**Kick-off: micro linear servo for indoor and park-flyer models**

Our customer sells ultra-micro model aircraft and spares online. It needs a position servo that moves a pushrod in a straight line with an unusually long throw. Volume is 100,000 a year. It is a middle-priced product: buyers compare prices, but a return costs more than the margin.

Ratings
- Throw 9.1 mm; 0.78 N along the stroke at 3.7 V, and still on a cell down to 3.2 V.
- Mean speed 65 mm/s end to end, unloaded.
- Holds 0.78 N with its drive unpowered.
- Play at the pushrod connection no more than 0.2 mm, not counting the wire's own fit.

Limits
- Under 2 g with its lead.
- Within 24 x 19 x 9.5 mm, not counting wires.
- No more than 0.5 A, even for a moment.

Interfaces
- Four airframe posts on a 13.8 mm square, taking 1.2 mm screws with 2.0 mm heads.
- Pushrods of 0.4, 0.5 or 0.6 mm wire.
- Receiver socket of JST SH pattern, three ways at 1.0 mm pitch, giving 3.2 to 4.2 V and a 1 to 2 ms command pulse. The lead must be at least 120 mm long.

Use
- Short flights with constant small corrections, 50 hours in all, in warm, damp air as well as dry rooms.
- It travels by post in a small bag and must work after a 1 m drop in that bag.

We have moulding, presswork, machining and electronics assembly in house. Our suppliers cover castings, sheet metal, rubber, springs, small motors, fasteners, printed parts, finishing and cable sets.

---

**What the aircraft asks of 2 grams**

The load is 0.78 N along the stroke, either way. The wire must attach clear of the mechanism, so the load also tips whatever carries it. Speed is asked for without load, so force and speed need not come together. The mass limit rules out most structure.

**Decisions**

1. **A screw, not an arm or a rack.** An arm swinging 45° each way needs a radius of 4.55 / sin 45° = 6.4 mm. It carries the rod 1.9 mm sideways and needs 0.78 x 6.4 = 5.0 N·mm, a reduction of over 60 from a motor giving 0.08 N·mm. A rack doesn't hold without power. A fine screw gives straight motion and most of the reduction in one piece.

2. **Motor beside the screw.** In line, the motor's 8.8 mm body and nose and the 16.2 mm guide already make 25 mm, over the limit of 24. Side by side, with the axes 4.2 mm apart, the length is 21.7 mm.

3. **The circuit board is the chassis.** A closed case round this envelope has about 1,370 mm² of wall. In 0.5 mm nylon that adds 0.8 g and breaks the 2 g limit. So the servo is open, and a 0.8 mm FR4 board carries everything. Four ears reach the posts. The electronics take 1.6 mm underneath.

4. **Lead 0.3 mm, one spur stage of 9 to 33 teeth.**
   - Speed: 70,000 x 9/33 x 0.3 / 60 = 95 mm/s before drag and acceleration. A 0.2 mm lead would give 64 and miss the target.
   - Torque: with greased friction of 0.1, each newton takes about 0.10 N·mm in the thread, 0.06 at the thrust face and an estimated 0.05 for the offset pushrod. The rated force needs 0.78 x 0.21 = 0.16 N·mm.
   - Supply: the motor stalls at 0.08 N·mm, which is 0.29 at the screw, or about 0.25 after losses. Direct drive would fall short.
   - Holding: the thread's slope is 0.3 / (π x 0.9) = 0.106, against 0.115 of friction on its flanks. The thrust faces add to that. A 0.5 mm lead would slope at 0.18 and hold only with the thrust faces' help.

5. **The wheel hangs over the board's end.** Its 3.42 mm radius exceeds the 2.4 mm axis height plus the 0.8 mm board, so it can't stand above the board. The pinion is 1.7 mm wide against the wheel's 1.0, so end float doesn't uncover the teeth.

6. **One nylon frame holds both axes.** The guide and the motor cradle are one PA6 moulding, so the gear centres don't depend on a joint. Two hoops stretch over the 4.0 mm can with 0.05 mm of grip, and a lip stops it in front. Nylon's grip creeps away, and a 0.5 g motor at an assumed 1,000 g in a drop pulls with 4.9 N. A spot of adhesive under each crown therefore backs up the hoops.

7. **One wall takes all the thrust.** Nylon grows by about 0.25 mm over the guide's length in warm, damp air. If both walls located the screw, it would pinch or rattle. The back wall therefore sits between a shoulder with a steel washer inside and a collar with a bronze washer outside, with 0.04 mm of float. The front journal slides freely, and 0.35 mm separates the wheel's hub from the wall.

8. **The slider is guided at its foot.** The pushrod pulls 2.2 mm above the screw, a moment of 0.78 x 2.2 = 1.7 N·mm. An acetal foot 4.4 mm long takes it between the guide's ledges and the board, with 0.03 mm of gap to each. Body and fin run free. Three holes of 0.5, 0.6 and 0.7 mm take the three wires.

9. **Position is read under the slider.** A separate potentiometer needs its own body and linkage. Instead, a carbon strip and a silver collector are printed on the board, and a bronze wiper bridges them. No wire moves.

10. **Stops.** The guide has 10.3 mm of free travel, so its end walls stand 0.6 mm beyond the throw at each end. The controller brakes before them and cuts the motor's drive on a stall.

11. **A fuse at the plus pad.** Without one, a short on the open board would let the aircraft's cell overheat the thin lead and start a fire. A 0.5 A chip fuse on top of the board carries the 0.40 A of a full reversal. It opens within 5 s at 1 A, which plug and lead can stand. The motor passes 0.2 mm above it on its way in. Lacquer covers the fuse and the plus joint ahead of it, which it can't protect.

**Bought in**

- Coreless motor, 4 x 8 mm, 21 ohm, with a knurled 0.6 mm shaft.
- Four 0.8 x 2.5 mm thread-forming screws.
- SH plug with three contacts, on 135 mm of AWG32 wire. Each wire has one soldered splice, staggered along the lead.
- PTFE potentiometer grease.
- Chip fuse, 0402 size, 0.5 A, at most 0.6 ohm.

The motor's red and blue wires make loose loops from its end cap to pads on the board. The three lead wires are soldered at the board's end behind the motor.

**How each family is made at 100,000 a year**

- Frame: moulded, parted at its underside. This asks for 0.5° of draft on the guide and a window under each hoop for the core. Side pins core the bearings, which are then reamed in line from the motor's seat.
- Slider: moulded in acetal, then tapped.
- Wheel, pinion, collar: moulded in PA6.
- Leadscrew: headed from bronze wire, thread and knurl rolled, running faces turned.
- Wiper and washers: stamped from strip; the wiper is plated.
- Board: etched and routed, strips printed and cured.

**Putting it together**

1. Lay the frame on its back and drop the steel washer into its pocket.
2. Stake the wiper under the slider; put the slider into the guide and grease it.
3. Set the board on the frame's two dowels, which line the strips up with the wiper, and drive four screws through its underside.
4. Push the motor, with its pinion already on, into the hoops from behind. Add the adhesive.
5. Press the wheel on the screw. With the slider against the back wall, feed the screw in from the gear end. Its long tip enters the back bearing before its thread meets the slider.
6. Fit the bronze washer, run the collar up and turn it back a quarter turn.
7. Solder the wires, lacquer the plus joint and the fuse, fit the plug, and test centre, throw, time and force.

For service, the collar comes off and the screw winds out. The motor is glued, so a dead motor means a new servo.

**Against the memo**

| Target | Verdict |
|---|---|
| Throw 9.1 mm | Met, with 0.6 mm spare at each end |
| 0.78 N at 3.7 V | To be tested; estimated stall 0.25 / 0.21 = 1.2 N |
| 0.78 N at 3.2 V | To be tested; estimated stall 1.0 N, less if the grease dries |
| 65 mm/s unloaded | To be tested; 95 mm/s before drag and acceleration |
| Holds unpowered | To be tested; the thread's own margin is thin and vibration may eat it |
| Play 0.2 mm | To be tested; estimated 0.13 mm |
| Under 2 g | Met, 1.7 g |
| 24 x 19 x 9.5 mm | Met, 21.7 x 16.9 x 8.2 mm, the height up to the wheel's teeth |
| 0.5 A | Missed at plug-in, when the board's capacitors charge: the limit takes 4.2 / 0.5 = 8.4 ohm, and the lead's two wires have about 0.14 and the fuse at most 0.6. That surge must be held within 0.5 A, and tested, before release. In motion, full reversal at 4.2 V is at most 2 x 4.2 / 21 = 0.40 A, plus a few milliamps for the controller |
| Posts and screws | Pattern met; one 2.0 mm head clears a frame lug by only 0.01 mm, and its screw can shift 0.1 mm in the board's 1.4 mm hole. The front cradle lug must be trimmed or moved before release, and a trial fit is needed |
| Pushrod wires | Met, 0.1 mm clearance in each hole |
| Plug and lead | Met, 135 mm against at least 120 |
| 1 to 2 ms pulse, 3.2 to 4.2 V | Not shown; the controller's response has to be tested over both ranges |
| 50 hours | To be tested; brushes and carbon strip wear first |
| Damp air | To be tested; 0.35 mm gap for about 0.25 mm of growth |
| 1 m drop | To be tested |
| Middle price | Not costed; parts, assembly and testing have to be priced before release |

Weak spots still open: gears and slot are open to dirt; the customer has to be asked whether they need a cover. There is no buffer at the end walls, so a slider driven into one at full speed can wedge; the guide needs a soft stop at each end. The solder joints take any pull on the lead, so it needs an anchor on the board. The model has none of these.

The surge at plug-in is still unsolved, and it may also open the fuse. A resistor of 8.3 ohm in the plus line would hold it, but at 3.2 V the estimated stall would fall to 1.0 x 21 / (21 + 8.3) = 0.7 N, short of 0.78. The board needs a circuit that charges its capacitors slowly and then passes the motor's full current. That has still to be worked out, and the model doesn't have it.

design.py (build123d, millimetres) builds the pieces and their assembly, and ends with product, the parts list, where each made piece names the folder of its shop programs.

FILE: design.py
"""Open-frame 1.7 g long-throw linear servo: a coreless motor, one spur stage, a leadscrew and a slider on a circuit board."""
from math import acos, cos, pi, radians, sin, tan

from build123d import *

DRAFT = 0.5
LEAD_IN, EDGE_BREAK = 0.1, 0.05
BLEND_R, CORNER_R = 0.3, 0.15

# Board. Sizes along x and y count from its middle, heights from its top face.
BOARD_L, BOARD_W = 16.5, 16.9
BOARD_T = 0.8
BOARD_WAIST = 14
EAR_W, EAR_ROOT_R = 2.8, 0.6
MOUNT_D, MOUNT_PITCH = 1.4, 13.8
UNDER_BOARD = 1.6  # height of the parts underneath
DECK = UNDER_BOARD + BOARD_T
RING_D, RING_HOLE = 1.1, 0.5
RINGS = [(-4.5, 4.9), (3.4, 5.5), (4.7, 5.9), (-1.8, -5.4)]  # test and programming pads; the last stands clear of a screw's head
VIAS, VIA_HOLE = [(-5.6, 5.4), (-3.8, 5.8), (-2.4, 5.4), (2.2, 5.5)], 0.3
LEAD_PAD_X, LEAD_PAD_Y, LEAD_PAD_PITCH = 6.6, -3.1, 1.6
LEAD_PAD_L, LEAD_PAD_W = 1.6, 1.1
LEAD_PADS = [(LEAD_PAD_X, LEAD_PAD_Y + k * LEAD_PAD_PITCH) for k in (-1, 0, 1)]  # ground, plus, signal
RED_PAD, RED_PAD_W = (2.9, -1.6), 1.1
BLUE_PAD, BLUE_PAD_W = (3.0, -5.2), 1.7
FUSE_AT, FUSE_L, FUSE_W, FUSE_H = (4.9, -3.5), 1, 0.5, 0.35  # beside the plus pad; the motor passes 0.2 above it on its way in

# Spur stage. Bearing play and the place of the seats move the centres by about 0.05 each way; the contact ratio is 1.4, and still 1.17 at the widest.
MODULE, PRESSURE_ANGLE = 0.2, 20
PINION_TEETH, GEAR_TEETH = 9, 33
SHIFT, DEDENDUM, ROOT_ROUND = 0.4, 1.45, 0.07  # shift and dedendum in modules
BACKLASH = 0.06  # taken off the wheel's teeth; some is left at the closest centres
CENTRES = MODULE * (PINION_TEETH + GEAR_TEETH) / 2  # the bearings are reamed in a jig that locates in the motor's seat, within 0.02
PINION_W, GEAR_W = 1.7, 1
TOOTH_LEAD_IN = 0.15  # on the tooth ends that slide into mesh
HUB_D, HUB_L = 2.2, 0.25

# Axes
AXIS_H = 2.4
SCREW_Y = 1.75
MOTOR_Y = SCREW_Y - CENTRES
THROW, FORCE = 9.1, 0.78
SLIDER_OFF = 1.4

# Frame: guide
GUIDE_X, GUIDE_L, GUIDE_W, GUIDE_H = -0.4, 16.2, 3.9, 3.8
GUIDE_TOP_R, GUIDE_END_R = 0.9, 0.55
FRONT_WALL, BACK_WALL = 0.6, 0.9
SLOT_W, SLOT_R = 1.1, 0.3
GUIDE_FRONT, GUIDE_BACK = GUIDE_X - GUIDE_L / 2, GUIDE_X + GUIDE_L / 2
SLOT_L = GUIDE_L - FRONT_WALL - BACK_WALL
SLOT_X = GUIDE_FRONT + FRONT_WALL + SLOT_L / 2
FOOT_WAY_W, FOOT_WAY_H = 2.7, 1.5
BODY_WAY_W, BODY_WAY_H, BODY_WAY_R = 2.1, 3.35, 0.5
FOOT_PLAY, FOOT_GAP = 0.1, 0.03  # the foot guides the slider: its play across, and its gap to the ledges above and the board below
SLIDE_PLAY = 0.2  # round body and fin, which run free
FRONT_BEARING, BACK_BEARING = 1.05, 0.65  # reamed in line
FUNNEL_D = 0.8  # it leads the screw's tip into the back bearing

# Frame: motor cradle and lugs
CRADLE_FRONT, CRADLE_BACK = -8, 0
HOOP_XS, HOOP_W, HOOP_T = (-5.8, -2.0), 1.4, 0.45
CROWN_W, CROWN_RISE, CROWN_SLOPE, CROWN_R = 0.7, 0.3, 55, 0.25  # the arch that lets a hoop stretch
SADDLE_T, RAIL_T = 0.6, 0.6
CAN_D, HOOP_GRIP = 4, 0.05
SEAT_R = (CAN_D - HOOP_GRIP) / 2
RAIL_Y = MOTOR_Y - SEAT_R - HOOP_T
LUG_D, LUG_H, LUG_INSET = 1.6, 2, 0.9
GUIDE_LUG_Y, CRADLE_LUG_Y = 4.55, -5.1  # a mounting screw's head of 2.0 seats beside each lug
FRONT_LUG_X = CRADLE_FRONT + LUG_INSET  # the guide's front lug stands 0.5 further in, to leave the board an edge round its screw
GUIDE_LUGS = [(FRONT_LUG_X, GUIDE_LUG_Y), (GUIDE_BACK - LUG_INSET, GUIDE_LUG_Y)]
CRADLE_LUGS = [(FRONT_LUG_X, CRADLE_LUG_Y), (-0.3, CRADLE_LUG_Y)]
LUGS = GUIDE_LUGS + CRADLE_LUGS
DOWEL_D, DOWEL_L, DOWEL_HOLES = 0.55, 0.6, (0.65, 0.6)  # they register the wiper on its strips; the front hole leaves room for swelling
DOWELS = [(sum(HOOP_XS) / 2, RAIL_Y + RAIL_T / 2), (GUIDE_BACK - BACK_WALL / 2, SCREW_Y + FOOT_WAY_W / 2 - LEAD_IN)]

# Frame screws: they form their own thread, two diameters deep, and the nylon locks them
FIX_D, FIX_PITCH, FIX_L = 0.8, 0.2, 2.5
FIX_HEAD_D, FIX_HEAD_H, RECESS_H = 1.4, 0.4, 0.3
FIX_PILOT, FIX_CLEAR = 0.65, 1

# Leadscrew. Its lengths count from the gear's shoulder. The back wall alone takes its thrust, between two washers; the front journal floats.
THREAD_D, THREAD_LEAD = 1, 0.3
THREAD_BLANK = 0.8
HUB_GAP = 0.35  # the nylon guide grows into it: by 0.25 in warm, damp air
SCREW_X = GUIDE_FRONT - HUB_GAP
SEAT_D, SEAT_L = THREAD_BLANK, GEAR_W + HUB_L
JOURNAL_D, JOURNAL_L = FRONT_BEARING - 0.03, 1
THREAD_START, THREAD_END = 1.45, 15.25
LAND_D = 0.77  # it passes the slider's thread and ends in the thrust shoulder
TIP_D, TIP_END = 0.6, 19.95
TIP_PITCH = 0.15  # beyond the back journal the tip has an S0.6 thread (ISO 1501), which forms its own in the collar; the nylon locks it
END_FLOAT = 0.04  # a quarter turn of the collar; the wall takes up 0.01 of it as it swells
PRESS, KNURL = 0.01, 0.09  # gear and pinion are only just tight on their shafts, and a knurl's crests bite this much further
KNURL_START, KNURL_END = 2 * LEAD_IN - SEAT_L, -LEAD_IN  # straight, under the gear
WASHER_D, WASHER_HOLE, WASHER_T = 1.5, 0.7, 0.1
INNER_WASHER_D, INNER_WASHER_HOLE, POCKET_W = 1.3, 0.63, 1.35  # hard steel, in a pocket of the back wall
COLLAR_D, COLLAR_L, COLLAR_R = 2.2, 0.8, 0.3
COLLAR_PILOT = 0.5
GEAR_X = SCREW_X - SEAT_L
INNER_WASHER_X = GUIDE_BACK - BACK_WALL
WASHER_X = GUIDE_BACK - AXIS_H * tan(radians(DRAFT)) + END_FLOAT / 2
COLLAR_X = WASHER_X + WASHER_T
LAND_END, TIP_THREAD_START = INNER_WASHER_X - END_FLOAT / 2 - SCREW_X, WASHER_X - SCREW_X

# Slider
SLIDER_L, SLIDER_EDGE_R = 4.4, 0.1
FOOT_Z = 0.6
RUNNER_W, RUNNER_TOP = 0.25, 0.2  # the runners bear on the board 0.2 outside the strips
RELIEF_D, RELIEF_L = 1.2, 0.4  # it passes over the thread's run-out, holds the grease and ends in a lead-in cone
NUT_CORE = 0.8
FOOT_W, FOOT_TOP = FOOT_WAY_W - FOOT_PLAY, FOOT_WAY_H - FOOT_GAP
BODY_W, BODY_TOP = BODY_WAY_W - SLIDE_PLAY, BODY_WAY_H - SLIDE_PLAY / 2
FIN_W, FIN_TOP, FIN_CORNER_R, FIN_EDGE_R = SLOT_W - SLIDE_PLAY, 5.6, 1, 0.3
ROD_HOLES, ROD_PITCH, ROD_H = (0.5, 0.6, 0.7), 1.2, 4.6  # for pushrod wire
PEG_X, PEG_D = -1.7, 0.5
STAKE_D, STAKE_H = 0.9, 0.25
SLIDER_X = SLOT_X + SLIDER_OFF

# Wiper and its strips. The fingers press with 0.03 N, reach 330 MPa when the runners land, and keep 0.15 inside the strips' edges
WIPER_T, WIPER_W, WIPER_HOLE = 0.05, 1.4, 0.6
WIPER_WAY_W = WIPER_W + 0.05  # the channel under the slider, which holds it in line
WIPER_HEEL, WIPER_ROOT, FINGER_ROOT = -2.15, -1.2, -0.8
WIPER_SLOPE, WIPER_BEND_R, WIPER_TOE = 10, 0.4, 0.2
WIPER_PRELOAD = 6  # degrees by which the fingers are bent further than they sit: 0.3 at their tips
FINGERS = [(-0.55, 0.3), (-0.2, 0.2), (0.55, 0.3)]  # middle and width: two on the carbon, one on the collector
FILM_T = 0.04  # printed ink
WIPER_ARM = (FOOT_Z - FILM_T - WIPER_T - (2 * WIPER_BEND_R + WIPER_T) * (1 - cos(radians(WIPER_SLOPE)))) / sin(radians(WIPER_SLOPE))
CONTACT_X = WIPER_ROOT + (2 * WIPER_BEND_R + WIPER_T) * sin(radians(WIPER_SLOPE)) + WIPER_ARM * cos(radians(WIPER_SLOPE))

TRACK_L, TRACK_X, TRACK_LAP = SLOT_L - SLIDER_L, SLOT_X + CONTACT_X, 0.3
CARBON_Y, CARBON_W = SCREW_Y - 0.4, 0.9
COLLECTOR_Y, COLLECTOR_W = SCREW_Y + 0.55, 0.6

# Motor. Its lengths count from the can's front face.
MOTOR_X = -7.4
CAN_L, CAN_WALL = 7.3, 0.2
NOSE_STEPS = [(2.5, 0.6), (1.7, 1.1)]  # diameter, and how far it stands out
CAP_D, CAP_OUT = 3.9, 0.4
SHAFT_D, SHAFT_OUT = 0.6, 3.2
CRESTS, CREST_START, CREST_L = 6, 0.7, 0.6  # the short knurl under the pinion, from the shaft's end
SHAFT_PLAY = 0.02
SLEEVE_D, SLEEVE_END = 1.5, 4.6
BUSH_D, BUSH_L = 1.1, 0.6
MAGNET_D, MAGNET_START = 2.6, 0.6
COIL_D, COIL_WALL, COIL_START, COIL_END, DISC_T = 3.35, 0.25, 0.8, 5.5, 0.5
COMMUTATOR_D, COMMUTATOR_L = 1, 1
CAP_START, CAP_ROOM_D, CAP_FLOOR = 5.8, 2.9, 6.7
BRUSH_T, BRUSH_W = 0.1, 0.4
TERMINAL_R, SOCKET_D = 1.35, 0.6
PINION_X = MOTOR_X - SHAFT_OUT  # flush with the shaft's end, on which the ram stops

# Plug: JST SH, three ways at 1.0 pitch
PLUG_PITCH, PLUG_L, PLUG_W, PLUG_H = 1, 5, 4, 1.6
GRIP_W, GRIP_L, GRIP_H = 5.4, 1.6, 2.0
WAY_W, WAY_H, WAY_L = 0.7, 1.0, 4.5
LANCE_L, LANCE_GAP, WINDOW_L = 2.4, 0.15, 0.5
CONTACT_L, CONTACT_T = 3.6, 0.1
PIN_W = 0.35
PLUG_AT, PLUG_HEADING, PLUG_TILT, PLUG_ROLL = (10.8, 33.35, 2.62), 4, 15, 82
PLUG_PLACE = Location(PLUG_AT, (0, 0, PLUG_HEADING)) * Rot(0, PLUG_TILT, 0) * Rot(PLUG_ROLL, 0, 0)

WIRE_D, MOTOR_WIRE_D, WIRE_STEP = 0.6, 0.55, 1.2
TWIST_R, TWISTS, TWIST_POINTS = 0.38, 15.5, 93  # left-hand lay
SPLICES, SPLICE_D, SPLICE_L = (0.39, 0.63, 0.52), 0.7, 2.2  # a soldered splice in each wire, at these shares of its length; its clear sleeve is left off
LEAD_TAILS = [[(7.8, -4.3, 2.7), (9.5, -3.2, 2.5), (11.2, -2.1, 2.4)], [(7.8, -2.8, 2.7), (9.0, -2.3, 2.5), (10.8, -1.3, 2.3)], [(7.8, -1.4, 2.7), (9.0, -1.3, 2.4), (10.7, -1.4, 1.5)]]
LEAD_PATH = [(12.5, -1.0, 1.6), (15.1, -0.1, 1.0), (18.0, 1.3, 0.7), (20.7, 3.0, 0.7), (23.1, 5.2, 0.7), (25.1, 7.5, 0.7), (27.8, 9.4, 0.7), (30.5, 11.9, 0.7),
             (31.5, 15.9, 0.7), (30.8, 20.4, 0.7), (28.4, 24.6, 0.7), (25.7, 28.4, 0.7), (22.5, 31.4, 0.7), (18.9, 33.1, 0.7), (15.3, 33.6, 0.7), (12.5, 32.5, 0.7),
             (9.8, 31.0, 0.7), (8.1, 28.6, 0.7), (6.9, 25.1, 0.7), (6.6, 21.5, 0.7), (7.3, 17.7, 0.7), (9.0, 14.5, 0.7), (11.6, 11.8, 0.7), (14.7, 9.8, 0.8),
             (18.3, 8.0, 1.2), (22.0, 7.2, 1.9), (25.0, 7.8, 2.2), (26.9, 9.8, 2.1), (28.1, 13.0, 1.9), (28.6, 17.5, 1.9), (28.1, 22.2, 2.1), (26.3, 25.7, 2.2),
             (23.5, 28.3, 2.1), (20.2, 29.9, 2.1), (17.0, 31.3, 2.3), (14.0, 32.5, 2.5)]
BLUE_LOOP = [(2.5, -2.6, 4.7), (3.6, -4.0, 4.8), (5.1, -5.4, 5.4), (7.0, -5.8, 6.6), (8.5, -4.8, 7.1), (10.5, -2.5, 7.4), (11.4, -1.3, 7.5),
             (12.7, 0.2, 6.4), (12.6, 0.3, 4.0), (10.9, -0.7, 3.0), (8.3, -2.2, 4.0), (5.6, -3.1, 3.7), (4.5, -3.5, 3.4), (3.3, -4.7, 2.8)]
RED_LOOP = [(2.4, -4.0, 5.3), (5.0, -4.7, 5.7), (6.7, -5.3, 5.6), (8.7, -6.1, 5.6), (10.8, -6.7, 5.9), (12.9, -6.6, 5.6), (14.1, -5.5, 4.3),
            (13.3, -4.1, 2.4), (11.5, -4.2, 1.8), (9.3, -5.6, 2.8), (8.4, -5.8, 3.6), (5.9, -4.8, 4.5), (4.6, -3.8, 4.2), (3.0, -1.7, 2.8)]

UP = (Align.CENTER, Align.CENTER, Align.MIN)
DOWN = (Align.CENTER, Align.CENTER, Align.MAX)
STANDING = (Align.CENTER, Align.MIN)


def make_board():
    with BuildPart() as board:
        with BuildSketch() as outline:
            Rectangle(BOARD_L, BOARD_W)
            with GridLocations(0, BOARD_W, 1, 2):
                RectangleRounded(BOARD_L - 2 * EAR_W, BOARD_W - BOARD_WAIST, EAR_ROOT_R, mode=Mode.SUBTRACT)
        extrude(amount=BOARD_T)
        with GridLocations(MOUNT_PITCH, MOUNT_PITCH, 2, 2):
            Hole(MOUNT_D / 2)
        with Locations(*LUGS):
            Hole(FIX_CLEAR / 2)
        with Locations(*RINGS):
            Hole(RING_HOLE / 2)
        with Locations(*VIAS):
            Hole(VIA_HOLE / 2)
        for place, d in zip(DOWELS, DOWEL_HOLES):
            with Locations(place):
                Hole(d / 2)
    return board.part


def make_carbon_strip():
    """The resistance track, printed from one end pad of the board to the other."""
    with BuildPart() as strip:
        Box(TRACK_L + 2 * TRACK_LAP, CARBON_W, FILM_T, align=UP)
    return strip.part


def make_collector_strip():
    with BuildPart() as strip:
        Box(TRACK_L, COLLECTOR_W, FILM_T, align=UP)
    return strip.part


def make_fuse():
    with BuildPart() as fuse:
        Box(FUSE_L, FUSE_W, FUSE_H, align=UP)
    return fuse.part


def slider_way():
    """The room in the guide: a wide way for the foot, a narrower one for the body, the slot, and the inner washer's pocket, which is open below."""
    with BuildPart() as way:
        with BuildSketch():
            with Locations((SLOT_X, SCREW_Y)):
                Rectangle(SLOT_L, BODY_WAY_W + 2 * BODY_WAY_H * tan(radians(DRAFT)))
        extrude(amount=BODY_WAY_H, taper=DRAFT)
        fillet(way.edges().filter_by(Axis.X).group_by(Axis.Z)[-1], BODY_WAY_R)
        with BuildPart() as foot_way:
            with Locations((SLOT_X, SCREW_Y)):
                Box(SLOT_L, FOOT_WAY_W, FOOT_WAY_H, align=UP)
            fillet(foot_way.edges().filter_by(lambda e: e.center().Z > 0 and abs(e.center().Y - SCREW_Y) > BODY_WAY_W / 2), SLIDER_EDGE_R)
        with BuildSketch(Plane.XY.offset(BODY_WAY_H)):
            with Locations((SLOT_X, SCREW_Y)):
                RectangleRounded(SLOT_L, SLOT_W, SLOT_R)
        extrude(amount=GUIDE_H - BODY_WAY_H)
        with BuildSketch(across_screw(INNER_WASHER_X)):
            Circle(POCKET_W / 2)
            Rectangle(POCKET_W, AXIS_H, align=(Align.CENTER, Align.MAX))
        extrude(amount=WASHER_T, both=True)
    return way.part


def hoop_outline(wall):
    """The upper half of the motor's seat with the arch at its crown, grown by wall."""
    top = SEAT_R + CROWN_RISE + wall
    half = CROWN_W / 2 + wall * tan(radians(CROWN_SLOPE / 2))
    foot = half + SEAT_R / 2 / tan(radians(CROWN_SLOPE))
    with BuildSketch() as outline:
        Circle(SEAT_R + wall)
        Polygon((foot, top - SEAT_R / 2), (half, top), (-half, top), (-foot, top - SEAT_R / 2), align=None)
        fillet(outline.vertices().filter_by(lambda v: v.Y > SEAT_R / 2), CROWN_R)
        Rectangle(2 * top, top, align=STANDING, mode=Mode.INTERSECT)
    return outline.sketch


def across_motor(x):
    return Plane.YZ.offset(x).shift_origin((x, MOTOR_Y, AXIS_H))


def across_screw(x):
    return Plane.YZ.offset(x).shift_origin((x, SCREW_Y, AXIS_H))


def hoop_mouth(x):
    """The chamfer that leads the motor into the hoop at x."""
    with BuildPart() as mouth:
        with Locations(across_motor(x + HOOP_W / 2)):
            Cone(SEAT_R - LEAD_IN, SEAT_R + LEAD_IN, 2 * LEAD_IN, align=DOWN)
        with Locations((x, MOTOR_Y, AXIS_H)):
            Box(2 * HOOP_W, 2 * CAN_D, CAN_D, align=UP, mode=Mode.INTERSECT)
    return mouth.part


def cradle_tunnels():
    """The room under the saddles' flanks, between rail and guide."""
    with BuildPart() as tunnels:
        with BuildSketch(across_motor(MOTOR_X)) as section:
            with Locations((0, -AXIS_H)):
                Rectangle(2 * (SEAT_R + HOOP_T - RAIL_T), AXIS_H, align=STANDING)
            Circle(SEAT_R + SADDLE_T, mode=Mode.SUBTRACT)
            fillet(section.vertices().group_by(Axis.Y)[-1], CORNER_R)
        extrude(amount=CRADLE_BACK - MOTOR_X)
    return tunnels.part


def make_frame():
    wall_y = SCREW_Y - GUIDE_W / 2
    with BuildPart() as frame:
        # Guide
        with BuildSketch():
            with Locations((GUIDE_X, SCREW_Y)):
                Rectangle(GUIDE_L, GUIDE_W)
        extrude(amount=GUIDE_H, taper=DRAFT)
        fillet(frame.edges().filter_by(Axis.X).group_by(Axis.Z)[-1], GUIDE_TOP_R)
        fillet(frame.edges().filter_by(lambda e: abs(e.center().X - GUIDE_X) > SLOT_L / 2 and e.center().Z > LEAD_IN), GUIDE_END_R)
        # Cradle: a block with the motor's seat, a stop lip in front, and a tunnel under each flank
        with BuildPart():
            with Locations((CRADLE_FRONT, RAIL_Y)):
                Box(CRADLE_BACK - CRADLE_FRONT, wall_y + LEAD_IN - RAIL_Y, AXIS_H, align=Align.MIN)
            with BuildSketch(across_motor(MOTOR_X)):
                Circle(SEAT_R)
            extrude(amount=CRADLE_BACK - MOTOR_X, mode=Mode.SUBTRACT)
            with BuildSketch(across_motor(MOTOR_X)):
                Circle(NOSE_STEPS[0][0] / 2 + LEAD_IN)
            extrude(amount=CRADLE_FRONT - MOTOR_X, mode=Mode.SUBTRACT)
            add(cradle_tunnels(), mode=Mode.SUBTRACT)
            # A window under each hoop lets the mould's core reach it
            with Locations(*[(x, MOTOR_Y) for x in HOOP_XS]):
                Box(HOOP_W, 2 * SEAT_R, AXIS_H, align=UP, mode=Mode.SUBTRACT)
        # Hoops
        for x in HOOP_XS:
            extrude(across_motor(x) * (hoop_outline(HOOP_T) - hoop_outline(0)), amount=HOOP_W / 2, both=True)
            add(hoop_mouth(x), mode=Mode.SUBTRACT)
        # Lugs, blended into the wall behind them
        for lugs, face_y, way in ((GUIDE_LUGS, SCREW_Y + GUIDE_W / 2, 1), (CRADLE_LUGS, RAIL_Y, -1)):
            (x0, y), (x1, _) = lugs
            root_y = face_y - way * RAIL_T
            with BuildSketch() as plan:
                with Locations(*lugs):
                    Circle(LUG_D / 2)
                with Locations(*[(x, (y + root_y) / 2) for x in (x0, x1)]):
                    Rectangle(LUG_D, abs(y - root_y))
                with Locations(((x0 + x1) / 2, (face_y + root_y) / 2)):
                    Rectangle(x1 - x0, RAIL_T - LEAD_IN)
                fillet(plan.vertices().filter_by(lambda v: x0 < v.X < x1 and abs(v.Y - face_y) < LEAD_IN), min(BLEND_R, abs(y - face_y) - EDGE_BREAK))
            extrude(amount=LUG_H, dir=(0, 0, 1))
        with BuildSketch(across_motor(MOTOR_X)):
            Circle(SEAT_R)
        extrude(amount=CAN_L + CAP_OUT + LUG_D, mode=Mode.SUBTRACT)
        with Locations(*LUGS):
            Hole(FIX_PILOT / 2)
            Cone(FIX_PILOT / 2 + LEAD_IN, FIX_PILOT / 2, LEAD_IN, align=UP, mode=Mode.SUBTRACT)
        with Locations(*DOWELS):
            Cylinder(DOWEL_D / 2, DOWEL_L, align=DOWN)
        chamfer(frame.edges().group_by(Axis.Z)[0], LEAD_IN)
        add(slider_way(), mode=Mode.SUBTRACT)
        # Plain bearings in the end walls, each with its lead-in toward the gear end
        with Locations(across_screw(GUIDE_FRONT)):
            Cylinder(FRONT_BEARING / 2, FRONT_WALL + LEAD_IN, align=UP, mode=Mode.SUBTRACT)
            Cone(FRONT_BEARING / 2 + LEAD_IN, FRONT_BEARING / 2, LEAD_IN, align=UP, mode=Mode.SUBTRACT)
        with Locations(across_screw(INNER_WASHER_X + WASHER_T)):
            Cylinder(BACK_BEARING / 2, BACK_WALL, align=UP, mode=Mode.SUBTRACT)
            Cone(FUNNEL_D / 2, 0, FUNNEL_D / 2, align=UP, mode=Mode.SUBTRACT)
    return frame.part


def slider_underside():
    """The room under the slider: between the runners it clears the strips, and above that it is the wiper's channel."""
    with BuildPart() as room:
        Box(SLIDER_L, FOOT_W - 2 * RUNNER_W, RUNNER_TOP, align=UP)
        Box(SLIDER_L, WIPER_WAY_W, FOOT_Z, align=UP)
    return room.part


def slider_bore(d):
    """The relief, its lead-in cone, and a bore of that size."""
    front, cone_l = -SLIDER_L / 2, (RELIEF_D - d) / 2
    with BuildPart() as bore:
        with BuildSketch(Plane.XY.offset(AXIS_H)):
            Polygon((front, 0), (-front, 0), (-front, d / 2), (front + RELIEF_L + cone_l, d / 2), (front + RELIEF_L, RELIEF_D / 2), (front, RELIEF_D / 2), align=None)
        revolve(axis=Axis((0, 0, AXIS_H), (1, 0, 0)))
    return bore.part


def slider_body(bore):
    """Foot, body and fin, with the pushrod holes and a bore of that size."""
    with BuildPart() as body:
        with BuildSketch(Plane.YZ) as section:
            with Locations((0, FOOT_GAP)):
                Rectangle(FOOT_W, FOOT_TOP - FOOT_GAP, align=STANDING)
                Rectangle(BODY_W, BODY_TOP - FOOT_GAP, align=STANDING)
            fillet(section.vertices().group_by(Axis.Y)[-1], BODY_WAY_R - SLIDE_PLAY / 2)
            fillet(section.vertices().group_by(Axis.Y)[1].filter_by(lambda v: abs(v.X) > BODY_W / 2 + LEAD_IN), SLIDER_EDGE_R)
        extrude(amount=SLIDER_L / 2, both=True)
        fillet(body.edges().filter_by(lambda e: abs(e.center().X) > SLIDER_L / 2 - LEAD_IN and FOOT_GAP + LEAD_IN < e.center().Z), SLIDER_EDGE_R)
        add(slider_underside(), mode=Mode.SUBTRACT)
        with BuildPart() as fin:
            with BuildSketch(Plane.XZ) as side:
                with Locations((0, AXIS_H)):
                    Rectangle(SLIDER_L, FIN_TOP - AXIS_H, align=STANDING)
                fillet(side.vertices().group_by(Axis.Y)[-1], FIN_CORNER_R)
            extrude(amount=FIN_W / 2, both=True)
            fillet(fin.edges().filter_by(Axis.Y, reverse=True).filter_by(lambda e: e.center().Z > BODY_TOP), FIN_EDGE_R)
        with BuildSketch(Plane.XZ):
            for k, d in enumerate(ROD_HOLES):
                with Locations(((k - 1) * ROD_PITCH, ROD_H)):
                    Circle(d / 2)
        extrude(amount=FIN_W, both=True, mode=Mode.SUBTRACT)
        add(slider_bore(bore), mode=Mode.SUBTRACT)
    return body.part


def make_slider():
    with BuildPart() as slider:
        add(slider_body(THREAD_D))
        # A peg, heat-staked over the wiper
        with Locations((PEG_X, 0, FOOT_Z)):
            Cylinder(PEG_D / 2, WIPER_T, align=DOWN)
            with Locations((0, 0, -WIPER_T)):
                Cylinder(STAKE_D / 2, STAKE_H, align=DOWN)
    return slider.part


def make_wiper():
    r = WIPER_BEND_R + WIPER_T / 2
    with BuildPart() as wiper:
        with BuildSketch(Plane.XZ):
            with BuildLine():
                base = Line((WIPER_HEEL, FOOT_Z - WIPER_T / 2), (WIPER_ROOT, FOOT_Z - WIPER_T / 2))
                knee = JernArc(base @ 1, base % 1, r, -WIPER_SLOPE)
                arm = PolarLine(knee @ 1, WIPER_ARM, -WIPER_SLOPE)
                contact = JernArc(arm @ 1, arm % 1, r, 3 * WIPER_SLOPE)
                PolarLine(contact @ 1, WIPER_TOE, 2 * WIPER_SLOPE)
            trace(line_width=WIPER_T)
        extrude(amount=WIPER_W / 2, both=True)
        with BuildSketch():
            for (y0, w0), (y1, w1) in zip(FINGERS, FINGERS[1:]):
                gap = y1 - y0 - (w0 + w1) / 2
                with Locations((FINGER_ROOT - gap / 2, y0 + (w0 + gap) / 2)):
                    SlotOverall(SLIDER_L, gap, align=(Align.MIN, Align.CENTER))
            with Locations((PEG_X, 0)):
                Circle(WIPER_HOLE / 2)
        extrude(amount=FOOT_TOP, both=True, mode=Mode.SUBTRACT)
    return wiper.part


def make_leadscrew():
    """Gear seat, front journal, rolled thread, thrust shoulder, back journal and tip. The gear's knurl is drawn over its crests."""
    with BuildPart() as screw:
        with BuildSketch(Plane.XZ):
            Polygon((0, -SEAT_L), (SEAT_D / 2 - LEAD_IN, -SEAT_L), (SEAT_D / 2, LEAD_IN - SEAT_L), (SEAT_D / 2, 0),
                    (JOURNAL_D / 2, 0), (JOURNAL_D / 2, JOURNAL_L), (THREAD_BLANK / 2, JOURNAL_L + 2 * LEAD_IN), (THREAD_BLANK / 2, THREAD_START), (THREAD_D / 2, THREAD_START),
                    (THREAD_D / 2, THREAD_END - 2 * LEAD_IN), (LAND_D / 2, THREAD_END), (LAND_D / 2, LAND_END), (TIP_D / 2, LAND_END),
                    (TIP_D / 2, TIP_END - 2 * LEAD_IN), (TIP_D / 2 - LEAD_IN, TIP_END), (0, TIP_END), align=None)
        revolve(axis=Axis.Z)
        with Locations((0, 0, KNURL_START)):
            Cylinder((SEAT_D + KNURL) / 2, KNURL_END - KNURL_START, align=UP)
    return screw.part


def tip_r(teeth, shift):
    return MODULE * (teeth / 2 + 1 + shift)


def tooth_lead_in(teeth, shift, z, way):
    """The ring that a chamfer takes off the tooth ends in the face at z; the teeth lie that way from it."""
    r = tip_r(teeth, shift)
    with BuildPart() as ring:
        with BuildSketch(Plane.XZ):
            Polygon((r - TOOTH_LEAD_IN, z), (r + TOOTH_LEAD_IN, z), (r + TOOTH_LEAD_IN, z + way * 2 * TOOTH_LEAD_IN), align=None)
        revolve(axis=Axis.Z)
    return ring.part


def tooth_outline(teeth, shift, thinning=0):
    """Involute teeth, with one tooth on +x."""
    pitch_r, outside_r = MODULE * teeth / 2, tip_r(teeth, shift)
    base_r, root_r = pitch_r * cos(radians(PRESSURE_ANGLE)), pitch_r - MODULE * (DEDENDUM - shift)
    thickness = MODULE * (pi / 2 + 2 * shift * tan(radians(PRESSURE_ANGLE))) - thinning
    involute = lambda r: tan(acos(min(base_r / r, 1))) - acos(min(base_r / r, 1))
    half = lambda r: thickness / (2 * pitch_r) + involute(pitch_r) - involute(r)
    at = lambda r, a: (r * cos(a), r * sin(a))
    foot_r = root_r + ROOT_ROUND
    radii = [foot_r + (outside_r - foot_r) * k / 4 for k in range(5)]
    with BuildSketch() as outline:
        with BuildLine():
            for k in range(teeth):
                a, step = 2 * pi * k / teeth, 2 * pi / teeth
                rise = Spline([at(r, a - half(r)) for r in radii])
                fall = Spline([at(r, a + half(r)) for r in reversed(radii)])
                ThreePointArc(rise @ 1, at(outside_r, a), fall @ 0)
                ThreePointArc(fall @ 1, at(root_r, a + step / 2), at(foot_r, a + step - half(foot_r)))
        make_face()
    return outline.sketch


def make_spur_gear():
    with BuildPart() as gear:
        extrude(tooth_outline(GEAR_TEETH, -SHIFT, BACKLASH), amount=GEAR_W, dir=(0, 0, 1))
        Cylinder(HUB_D / 2, SEAT_L, align=UP)
        fillet(gear.edges().filter_by(lambda e: e.is_closed).sort_by(Axis.Z)[0], CORNER_R)
        add(tooth_lead_in(GEAR_TEETH, -SHIFT, GEAR_W, -1), mode=Mode.SUBTRACT)
        with Locations((0, 0, SEAT_L)):
            CounterSinkHole((SEAT_D - PRESS) / 2, SEAT_D / 2 + EDGE_BREAK, counter_sink_angle=90)
    return gear.part


def make_pinion():
    with BuildPart() as pinion:
        extrude(tooth_outline(PINION_TEETH, SHIFT), amount=PINION_W, dir=(0, 0, 1))
        add(tooth_lead_in(PINION_TEETH, SHIFT, 0, 1), mode=Mode.SUBTRACT)
        with Locations((0, 0, PINION_W)):
            CounterSinkHole((SHAFT_D - PRESS) / 2, SHAFT_D / 2 + LEAD_IN, counter_sink_angle=90)
    return pinion.part


def make_thrust_washer():
    with BuildPart() as washer:
        Cylinder(WASHER_D / 2, WASHER_T, align=UP)
        Hole(WASHER_HOLE / 2)
    return washer.part


def make_inner_washer():
    with BuildPart() as washer:
        Cylinder(INNER_WASHER_D / 2, WASHER_T, align=UP)
        Hole(INNER_WASHER_HOLE / 2)
    return washer.part


def make_collar():
    """A hexagon nut, moulded with a plain pilot bore."""
    with BuildPart() as collar:
        with BuildSketch() as outline:
            RegularPolygon(COLLAR_D / 2, 6)
            fillet(outline.vertices(), COLLAR_R)
        extrude(amount=COLLAR_L)
        Hole(COLLAR_PILOT / 2)
        chamfer(collar.edges().filter_by(lambda e: e.is_closed).sort_by(Axis.Z)[0], LEAD_IN)
    return collar.part


def make_frame_screw():
    with BuildPart() as screw:
        Cylinder(FIX_HEAD_D / 2, FIX_HEAD_H, align=UP)
        fillet(screw.edges().group_by(Axis.Z)[-1], FIX_HEAD_H / 2)
        with Locations((0, 0, FIX_HEAD_H)):
            with PolarLocations(0, 2, angular_range=180):
                Box(FIX_D, FIX_PITCH, RECESS_H, align=DOWN, mode=Mode.SUBTRACT)
        Cylinder(FIX_D / 2, FIX_L, align=DOWN)
        chamfer(screw.edges().group_by(Axis.Z)[0], LEAD_IN)
    return screw.part


def make_motor_adhesive():
    # A spot in the arch between a hoop's crown and the can: it holds when the nylon's grip has crept away
    with BuildPart() as spot:
        with BuildSketch(Plane.YZ):
            add(hoop_outline(0))
            Circle(CAN_D / 2, mode=Mode.SUBTRACT)
        extrude(amount=HOOP_W / 2, both=True)
    return spot.part


def tube(outer, bore, start, end):
    with BuildPart() as part:
        with BuildSketch(Plane.XY.offset(start)):
            Circle(outer / 2)
            Circle(bore / 2, mode=Mode.SUBTRACT)
        extrude(amount=end - start)
    return part.part


def make_grease():
    # The store in the slider's relief
    return tube(RELIEF_D, THREAD_D, 0, RELIEF_L)


def make_motor_can():
    """A drawn can with a stepped nose, and the sleeve that carries magnet and bushes."""
    with BuildPart() as can:
        Cylinder(CAN_D / 2, CAN_L, align=UP)
        fillet(can.edges().group_by(Axis.Z)[0], CAN_WALL * 1.5)
        for d, out in NOSE_STEPS:
            Cylinder(d / 2, out, align=DOWN)
            fillet(can.edges().group_by(Axis.Z)[0], CAN_WALL)
        add(tube(CAN_D - 2 * CAN_WALL, SLEEVE_D, CAN_WALL, CAN_L), mode=Mode.SUBTRACT)
        with Locations((0, 0, SLEEVE_END)):
            Cylinder(SLEEVE_D / 2, CAN_L, align=UP, mode=Mode.SUBTRACT)
        Hole(BUSH_D / 2)
    return can.part


def make_motor_magnet():
    return tube(MAGNET_D, SLEEVE_D, MAGNET_START, SLEEVE_END)


def make_motor_bush():
    return tube(BUSH_D, SHAFT_D + SHAFT_PLAY, 0, BUSH_L)


def make_motor_shaft():
    with BuildPart() as shaft:
        with Locations((0, 0, -SHAFT_OUT)):
            Cylinder(SHAFT_D / 2, SHAFT_OUT + CAP_FLOOR, align=UP)
        chamfer(shaft.edges().filter_by(GeomType.CIRCLE), LEAD_IN)
        with BuildSketch(Plane.XY.offset(CREST_START - SHAFT_OUT)):
            with PolarLocations((SHAFT_D - KNURL) / 2, CRESTS):
                RegularPolygon(KNURL, 4)
        extrude(amount=CREST_L)
    return shaft.part


def make_motor_coil():
    """The self-supporting copper cup on its disc, with the commutator."""
    with BuildPart() as coil:
        add(tube(COIL_D, COIL_D - 2 * COIL_WALL, COIL_START, COIL_END))
        add(tube(COIL_D, SHAFT_D, COIL_END - DISC_T, COIL_END))
        add(tube(COMMUTATOR_D, SHAFT_D, COIL_END, COIL_END + COMMUTATOR_L))
    return coil.part


def make_motor_end_cap():
    with BuildPart() as cap:
        with Locations((0, 0, CAN_L)):
            Cylinder(CAP_D / 2, CAP_OUT, align=UP)
            fillet(cap.edges().group_by(Axis.Z)[-1], LEAD_IN)
            Cylinder(CAN_D / 2 - CAN_WALL, CAN_L - CAP_START, align=DOWN)
        with Locations((0, 0, CAP_FLOOR)):
            Cylinder(CAP_ROOM_D / 2, CAP_FLOOR - CAP_START, align=DOWN, mode=Mode.SUBTRACT)
        # Sockets for the two leads
        with Locations((0, 0, CAN_L + CAP_OUT)):
            with PolarLocations(TERMINAL_R, 2, 90):
                Hole(SOCKET_D / 2, CAP_OUT)
    return cap.part


def make_motor_brush():
    """A leaf on its post in the end cap; it lies on the commutator's flank."""
    post_y = TERMINAL_R - 3 * BRUSH_T
    with BuildPart() as brush:
        with Locations((COMMUTATOR_D / 2, post_y, CAP_START + BRUSH_T)):
            Box(BRUSH_T, post_y + 3 * BRUSH_T, BRUSH_W, align=(Align.MIN, Align.MAX, Align.MIN))
            Cylinder(1.5 * BRUSH_T, CAP_FLOOR - CAP_START - BRUSH_T, align=UP)
    return brush.part


def make_plug_housing():
    """It mates with a JST SH socket of three ways. The wires enter at x = 0; the lances lie on top."""
    with BuildPart() as plug:
        with Locations((-PLUG_L / 2, 0)):
            Box(PLUG_L, PLUG_W, PLUG_H)
        chamfer(plug.edges().group_by(Axis.X)[0], 2 * LEAD_IN)
        with BuildPart() as grip:
            with Locations((-GRIP_L / 2, 0)):
                Box(GRIP_L, GRIP_W, PLUG_H)
            fillet(grip.edges().filter_by(Axis.Z), 3 * LEAD_IN)
        Box(GRIP_L / 2, PLUG_W, GRIP_H, align=(Align.MAX, Align.CENTER, Align.CENTER))
        with GridLocations(0, PLUG_PITCH, 1, 3):
            Box(WAY_L, WAY_W, WAY_H, align=(Align.MAX, Align.CENTER, Align.CENTER), mode=Mode.SUBTRACT)
            Box(2 * PLUG_L, PIN_W, PIN_W, mode=Mode.SUBTRACT)
            with Locations((-GRIP_L / 2 - LANCE_L, 0)):
                Box(WINDOW_L, WAY_W, PLUG_H, align=(Align.MAX, Align.CENTER, Align.MIN), mode=Mode.SUBTRACT)
                with GridLocations(0, WAY_W - LANCE_GAP, 1, 2):
                    Box(LANCE_L, LANCE_GAP, PLUG_H, align=(Align.MIN, Align.CENTER, Align.MIN), mode=Mode.SUBTRACT)
    return plug.part


def make_plug_contact():
    """JST SSH-003T crimp socket: a channel with the wire's barrel at x = 0."""
    with BuildPart() as contact:
        Box(CONTACT_L, WAY_W, WAY_H, align=(Align.MAX, Align.CENTER, Align.CENTER))
        Box(2 * CONTACT_L, WAY_W - 2 * CONTACT_T, WAY_H - 2 * CONTACT_T, mode=Mode.SUBTRACT)
        with Locations((-CONTACT_L / 3, 0)):
            Box(CONTACT_L / 4, WAY_W, WAY_H, align=(Align.MAX, Align.CENTER, Align.MIN), mode=Mode.SUBTRACT)
    return contact.part


def solder_dome(length, width, height):
    with BuildPart() as dome:
        with BuildSketch():
            RectangleRounded(length, width, 0.45 * width)
        extrude(amount=height)
        fillet(dome.edges().group_by(Axis.Z)[-1], min(0.9 * height, 0.44 * width))
    return dome.part


def make_lead_joint():
    return solder_dome(LEAD_PAD_L, LEAD_PAD_W, WIRE_D)


def make_small_motor_joint():
    return solder_dome(RED_PAD_W, RED_PAD_W, MOTOR_WIRE_D)


def make_large_motor_joint():
    return solder_dome(BLUE_PAD_W, BLUE_PAD_W, 1.5 * MOTOR_WIRE_D)


def cable(path, d, finish, start=0, end=1):
    """A cable on the base along that stretch of a path."""
    steps = max(round(path.length * (end - start) / WIRE_STEP), 2)
    stations = [start + (end - start) * k / steps for k in range(steps + 1)]
    return {"d": d, "finish": finish, "through": [["base", [round(v, 3) for v in path @ s], [round(v, 3) for v in path % s]] for s in stations]}


def lead_wire(k):
    """The path of the k-th of the lead's three twisted wires, from its pad to its contact."""
    middle = Spline(LEAD_PATH)
    twisted = []
    for i in range(TWIST_POINTS + 1):
        way = middle % (i / TWIST_POINTS)
        side = Vector(0, 0, 1).cross(way).normalized()
        turn = radians(120 * (1 - k) - 360 * TWISTS * i / TWIST_POINTS)
        twisted.append(middle @ (i / TWIST_POINTS) + (side * cos(turn) + way.cross(side) * sin(turn)) * TWIST_R)
    x, y = LEAD_PADS[k]
    at_plug = [(PLUG_PLACE * Pos(out, (k - 1) * PLUG_PITCH)).position for out in (0, CONTACT_L - WAY_L)]
    return Spline((x + LEAD_PAD_L / 4, y, DECK + WIRE_D / 2), *LEAD_TAILS[k], *twisted, *at_plug)


def motor_wire(side, loop):
    """The path from a socket of the motor's end cap round a loose loop to its pad."""
    return Spline((MOTOR_X + CAN_L + CAP_OUT / 2, MOTOR_Y + side * TERMINAL_R, DECK + AXIS_H), *loop)


def on_screw(x, turn=0):
    return Location((x, SCREW_Y, DECK + AXIS_H), (0, 90, turn))


def on_motor(x, turn=0):
    return Location((x, MOTOR_Y, DECK + AXIS_H), (0, 90, turn))

if __name__ == "__main__":
    frame_screw, bush, brush, contact, lead_joint = make_frame_screw(), make_motor_bush(), make_motor_brush(), make_plug_contact(), make_lead_joint()
    adhesive = make_motor_adhesive()
    assembly = Compound(children=[
        Location((0, 0, UNDER_BOARD)) * make_board(),  # Board-1
        Location((TRACK_X, CARBON_Y, DECK)) * make_carbon_strip(),  # Carbon strip-1
        Location((TRACK_X, COLLECTOR_Y, DECK)) * make_collector_strip(),  # Collector strip-1
        Location((*FUSE_AT, DECK)) * make_fuse(),  # Fuse-1
        Location((0, 0, DECK)) * make_frame(),  # Frame-1
        *[Location((x, y, UNDER_BOARD), (180, 0, 0)) * frame_screw for x, y in LUGS],  # Frame screw
        Location((SLIDER_X, SCREW_Y, DECK)) * make_slider(),  # Slider-1
        Location((SLIDER_X, SCREW_Y, DECK)) * make_wiper(),  # Wiper-1
        on_screw(SLIDER_X - SLIDER_L / 2) * make_grease(),  # Grease-1
        on_screw(SCREW_X) * make_leadscrew(),  # Leadscrew-1
        on_screw(GEAR_X, -90 + 180 / GEAR_TEETH) * make_spur_gear(),  # Spur gear-1
        on_screw(INNER_WASHER_X) * make_inner_washer(),  # Inner washer-1
        on_screw(WASHER_X) * make_thrust_washer(),  # Thrust washer-1
        on_screw(COLLAR_X) * make_collar(),  # Collar-1
        on_motor(PINION_X, 90) * make_pinion(),  # Pinion-1
        on_motor(MOTOR_X) * make_motor_can(),  # Motor can-1
        on_motor(MOTOR_X) * make_motor_magnet(),  # Motor magnet-1
        *[on_motor(MOTOR_X + z) * bush for z in (-NOSE_STEPS[-1][1], SLEEVE_END - BUSH_L)],  # Motor bush
        on_motor(MOTOR_X) * make_motor_end_cap(),  # Motor end cap-1
        *[on_motor(MOTOR_X, turn) * brush for turn in (0, 180)],  # Motor brush
        on_motor(MOTOR_X) * make_motor_shaft(),  # Motor shaft-1
        on_motor(MOTOR_X) * make_motor_coil(),  # Motor coil-1
        *[Location((x, MOTOR_Y, DECK + AXIS_H)) * adhesive for x in HOOP_XS],  # Motor adhesive
        *[Location((x, y, DECK)) * lead_joint for x, y in LEAD_PADS],  # Lead joint
        Location((*RED_PAD, DECK)) * make_small_motor_joint(),  # Small motor joint-1
        Location((*BLUE_PAD, DECK)) * make_large_motor_joint(),  # Large motor joint-1
        PLUG_PLACE * make_plug_housing(),  # Plug housing-1
        *[PLUG_PLACE * Pos(CONTACT_L - WAY_L, k * PLUG_PITCH) * contact for k in (-1, 0, 1)],  # Plug contact
    ])

    MOTOR = "coreless motor 4 x 8, shaft 0.6 with a knurled end, 3.7 V, 21 ohm, 70000 rpm, 0.08 mNm and 0.18 A at stall"
    PLUG = "servo lead: JST SH plug, 3 ways at 1.0 pitch, 50 V 1 A, crimped to three wires of AWG32 x 135"
    SOLDER = {"bought": "solder Sn96.5Ag3Cu0.5, a hand-made joint", "material": "tin", "finish": "tin"}
    stator = ["Motor can-1", "Motor magnet-1", "Motor bush-1", "Motor bush-2"]
    cap = ["Motor end cap-1", "Motor brush-1", "Motor brush-2"]
    rotor = ["Motor shaft-1", "Motor coil-1"]
    strips = ["Carbon strip-1", "Collector strip-1"]
    spots = [f"Motor adhesive-{k + 1}" for k in range(len(HOOP_XS))]
    fixings = [f"Frame screw-{k + 1}" for k in range(len(LUGS))]
    solder = ["Lead joint-1", "Lead joint-2", "Lead joint-3", "Small motor joint-1", "Large motor joint-1"]
    axis_z = DECK + AXIS_H
    lead = [lead_wire(k) for k in range(len(LEAD_PADS))]

    product = {
        "name": "1.7 g long-throw linear servo",
        "yearly": 100000,
        "pieces": {
            "Board": {"folder": "board", "material": "FR4", "finish": "#3f9c78"},
            "Carbon strip": {"bought": "carbon resistor ink, screen-printed and cured on the board as a potentiometer track, 5 kohm", "material": "carbon film", "finish": "#1c1b18 paint", "grams": 0.0005},
            "Collector strip": {"bought": "silver conductor ink, screen-printed and cured on the board", "material": "silver film", "finish": "silver", "grams": 0.0006},
            "Fuse": {"bought": "chip fuse 0402, 0.5 A, fast, at most 0.6 ohm, opens within 5 s at 1 A", "material": "ceramic", "finish": "#f1f1ec plastic", "grams": 0.001},
            "Frame": {"folder": "frame", "material": "PA6", "finish": "#e4e3d8 plastic"},
            "Slider": {"folder": "slider", "material": "acetal (POM)", "finish": "#f1f1ec plastic", "set": True,
                       "threads": [{"male": False, "d": THREAD_D, "pitch": THREAD_LEAD, "from": [RELIEF_L - SLIDER_L / 2, 0, AXIS_H], "to": [SLIDER_L / 2, 0, AXIS_H]}]},
            "Wiper": {"folder": "wiper", "material": "phosphor bronze", "finish": "gold", "flexible": True},
            "Leadscrew": {"folder": "leadscrew", "material": "phosphor bronze", "finish": "phosphor bronze",
                          "threads": [{"male": True, "d": THREAD_D, "pitch": THREAD_LEAD, "from": [0, 0, THREAD_START], "to": [0, 0, THREAD_END]},
                                      {"male": True, "d": TIP_D, "pitch": -TIP_PITCH, "from": [0, 0, TIP_THREAD_START], "to": [0, 0, TIP_END]}]},
            "Spur gear": {"folder": "spur_gear", "material": "PA6", "finish": "#ecece6 plastic"},
            "Pinion": {"folder": "pinion", "material": "PA6", "finish": "#ecece6 plastic"},
            "Thrust washer": {"folder": "thrust_washer", "material": "phosphor bronze", "finish": "phosphor bronze"},
            "Inner washer": {"folder": "inner_washer", "material": "stainless spring steel 301", "finish": "steel"},
            "Collar": {"folder": "collar", "material": "PA6", "finish": "black plastic"},
            "Frame screw": {"bought": "thread-forming micro screw 0.8 x 2.5, pan head, cross recess", "material": "steel", "finish": "nickel", "grams": 0.014,
                            "threads": [{"male": True, "d": FIX_D, "pitch": -FIX_PITCH, "from": [0, 0, 0], "to": [0, 0, -FIX_L]}]},
            "Motor can": {"bought": MOTOR, "material": "steel, nickel plated", "finish": "nickel", "grams": 0.2},
            "Motor magnet": {"bought": MOTOR, "material": "neodymium", "finish": "dark grey paint", "grams": 0.11},
            "Motor bush": {"bought": MOTOR, "material": "brass", "finish": "brass", "grams": 0.003},
            "Motor end cap": {"bought": MOTOR, "material": "PA6", "finish": "#d5dae2 plastic", "grams": 0.03},
            "Motor brush": {"bought": MOTOR, "material": "silver alloy", "finish": "silver", "grams": 0.001},
            "Motor shaft": {"bought": MOTOR, "material": "stainless steel", "finish": "steel", "grams": 0.023},
            "Motor coil": {"bought": MOTOR, "material": "copper", "finish": "copper", "grams": 0.13},
            "Motor adhesive": {"bought": "cyanoacrylate gel, one spot", "material": "cyanoacrylate", "finish": "clear", "grams": 0.0005},
            "Grease": {"bought": "PTFE potentiometer grease, NLGI 2, non-slinging, safe on plastics and carbon tracks, one dose", "material": "grease", "finish": "#f4f2e6 plastic", "grams": 0.001},
            "Lead joint": {**SOLDER, "grams": 0.005},
            "Small motor joint": {**SOLDER, "grams": 0.003},
            "Large motor joint": {**SOLDER, "grams": 0.011},
            "Plug housing": {"bought": PLUG, "material": "PA6", "finish": "#f3efe2 plastic", "grams": 0.03},
            "Plug contact": {"bought": PLUG, "material": "phosphor bronze", "finish": "tin", "grams": 0.008},
        },
        "bodies": {
            "base": ["Board-1", "Frame-1", "Inner washer-1"],
            "slider": ["Slider-1", "Wiper-1", "Grease-1"],
            "screw": ["Leadscrew-1", "Spur gear-1", "Thrust washer-1", "Collar-1"],  # the washer is free to turn or to stand
            "rotor": [*rotor, "Pinion-1"],
        },
        "joins": [
            *[["Board-1", strip, "glue"] for strip in strips],  # printed and cured in place
            ["Motor can-1", "Frame-1", "press"],
            *[[spot, other, "glue"] for spot in spots for other in ("Motor can-1", "Frame-1")],
            ["Pinion-1", "Motor shaft-1", "press"],
            ["Spur gear-1", "Leadscrew-1", "press"],
            ["Slider-1", "Wiper-1", "stake"],
            *[[joint, "Board-1", "solder"] for joint in solder],
            ["Fuse-1", "Board-1", "solder"],
        ],
        # The controller holds any command to this range, and brakes by reverse drive over the last 1.5 before its target, so the slider stays off the end walls 0.6 beyond.
        "joints": [
            {"name": "stroke", "type": "slide", "on": "base", "moves": "slider", "at": [SLIDER_X, SCREW_Y, axis_z], "axis": [1, 0, 0], "range": [-THROW / 2 - SLIDER_OFF, THROW / 2 - SLIDER_OFF]},
            {"name": "screw", "type": "hinge", "on": "base", "moves": "screw", "at": [GUIDE_X, SCREW_Y, axis_z], "axis": [1, 0, 0]},
            {"name": "motor", "type": "hinge", "on": "base", "moves": "rotor", "at": [MOTOR_X, MOTOR_Y, axis_z], "axis": [1, 0, 0]},
        ],
        # The motor turns the screw, and the screw moves the slider; the couples are written from the driven joint back
        "couples": [
            {"follows": "screw", "drive": "stroke", "ratio": -360 / THREAD_LEAD, "between": ["Leadscrew-1", "Slider-1"]},
            {"follows": "motor", "drive": "screw", "ratio": -GEAR_TEETH / PINION_TEETH, "between": ["Pinion-1", "Spur gear-1"]},
        ],
        # At stall 0.25 mNm reach the screw, after bridge and gears. Greased (friction 0.1), a newton takes 0.21 mNm at most: thread 0.10, washer 0.06, the pushrod's offset 0.05.
        # So it stalls at 1.2 N on 3.7 V and 1.0 N on 3.2 V, and moves the rated force at 33 and 20 mm/s. Without power, thread and thrust face hold the load, and the motor rests.
        "drives": [{"joint": "stroke", "by": ["Motor can-1", "Motor shaft-1"], "rated": FORCE, "peak": 1.1, "speed": 65}],
        "tools": [{"on": "Slider-1", "at": [SLIDER_X, SCREW_Y, DECK + ROD_H], "payload_kg": 0.079}],
        # One rail: 3.7 V (3.2 to 4.2) from the receiver's cell, 6 mA at rest, 0.2 A at stall and 0.37 A for a moment as it brakes, through the plug (1 A) and the red and brown wires to J1, and on through the fuse F1 (0.5 A).
        # Command: the orange wire, to J1 and through R1 to the controller U1.
        # Motor: driven by the bridge Q1 to Q4 (0.46 A), through its own red and blue wires from the pads of M1. U1 cuts it when the wiper stands still under drive for 0.2 s.
        # Position: the carbon strip lies across the rail; the wiper takes its voltage to the collector, and R2 to U1. No wire moves.
        # There is no brake and no stop button: pulling the plug cuts the drive. The cell and its protection belong to the aircraft.
        "cables": [
            *[cable(path, WIRE_D, f"{colour} plastic") for path, colour in zip(lead, ("#6b3f2e", "#c8160f", "#ea6c2c"))],
            *[cable(path, SPLICE_D, "tin", at, at + SPLICE_L / path.length) for path, at in zip(lead, SPLICES)],
            cable(motor_wire(1, BLUE_LOOP), MOTOR_WIRE_D, "#173c94 plastic"),
            cable(motor_wire(-1, RED_LOOP), MOTOR_WIRE_D, "#e02a22 plastic"),
        ],
        "order": [
            # The frame lies on its back until the screw is wound in, so the inner washer drops to the round end of its pocket, in line with the bearing.
            {"put": ["Frame-1"]},
            {"put": ["Inner washer-1"], "from": [0, 0, -1], "travel": 5},
            {"group": "carriage", "steps": [{"put": ["Slider-1"]}, {"put": ["Wiper-1"], "from": [0, 0, -1], "travel": 3}]},
            {"put": ["@carriage"], "from": [0, 0, -1], "travel": 8},
            # Grease goes into the slider's relief, and thinly on the ledges, both bearings and both thrust faces.
            {"put": ["Grease-1"], "in_place": "poured"},
            # U1 is programmed and its clock trimmed on the bare board. The board then shuts the slider in, in line with the bearings.
            {"group": "circuit", "steps": [{"put": ["Board-1"]}, *({"put": [strip], "from": [0, 0, 1], "travel": 3} for strip in strips), {"put": ["Fuse-1"], "from": [0, 0, 1], "travel": 3}]},
            {"put": ["@circuit"], "from": [0, 0, -1], "travel": 5},
            {"put": fixings, "from": [0, 0, -1], "travel": 5},
            # The pinion is sent to the motor's maker, who presses it on before the end cap goes in, with the shaft's back end on an anvil: the bushes take no load.
            {"group": "motor", "steps": [{"put": stator + rotor}, {"put": ["Pinion-1"], "from": [-1, 0, 0], "travel": 4}, {"put": cap, "from": [1, 0, 0], "travel": 4}]},
            {"put": ["@motor"], "from": [1, 0, 0], "travel": 24},
            {"put": spots, "in_place": "poured"},
            # With the slider against the back wall, both bearings pilot the screw before its thread starts. It is wound in, and the turning wheel finds the free pinion's teeth.
            {"group": "spindle", "steps": [{"put": ["Leadscrew-1"]}, {"put": ["Spur gear-1"], "from": [-1, 0, 0], "travel": 4}]},
            {"put": ["@spindle"], "from": [-1, 0, 0], "travel": 22},
            {"put": ["Thrust washer-1"], "from": [1, 0, 0], "travel": 6},
            # The collar is screwed on, the tip forming its thread, until the washer meets the wall, and turned back a quarter turn.
            {"put": ["Collar-1"], "from": [1, 0, 0], "travel": 6},
            # Once the wires are soldered, lacquer covers the plus joint and the fuse.
            {"put": solder, "from": [0, 0, 1], "travel": 8},
            {"put": ["Plug housing-1", "Plug contact-1", "Plug contact-2", "Plug contact-3"], "from": [0, 0, 1], "travel": 10},
        ],
        "show": [{"move": {"stroke": to - SLIDER_OFF}, "seconds": 1.5} for to in (THROW / 2, -THROW / 2, THROW / 2, SLIDER_OFF)],
        "stands": False,
        "mounted": ["Board-1"],
        "spec": {"grams": 1.7,
                 "size": [22, None, 8.2], "volts": 3.7,
                 "work": [{"drive": "motor", "by": "motor", "out": "stroke", "travel": THROW, "newtons": FORCE, "rated": 0.055}],  # the motor's running torque at the rated force
                 "loads": [{"joint": "stroke", "newtons": FORCE}]},
    }
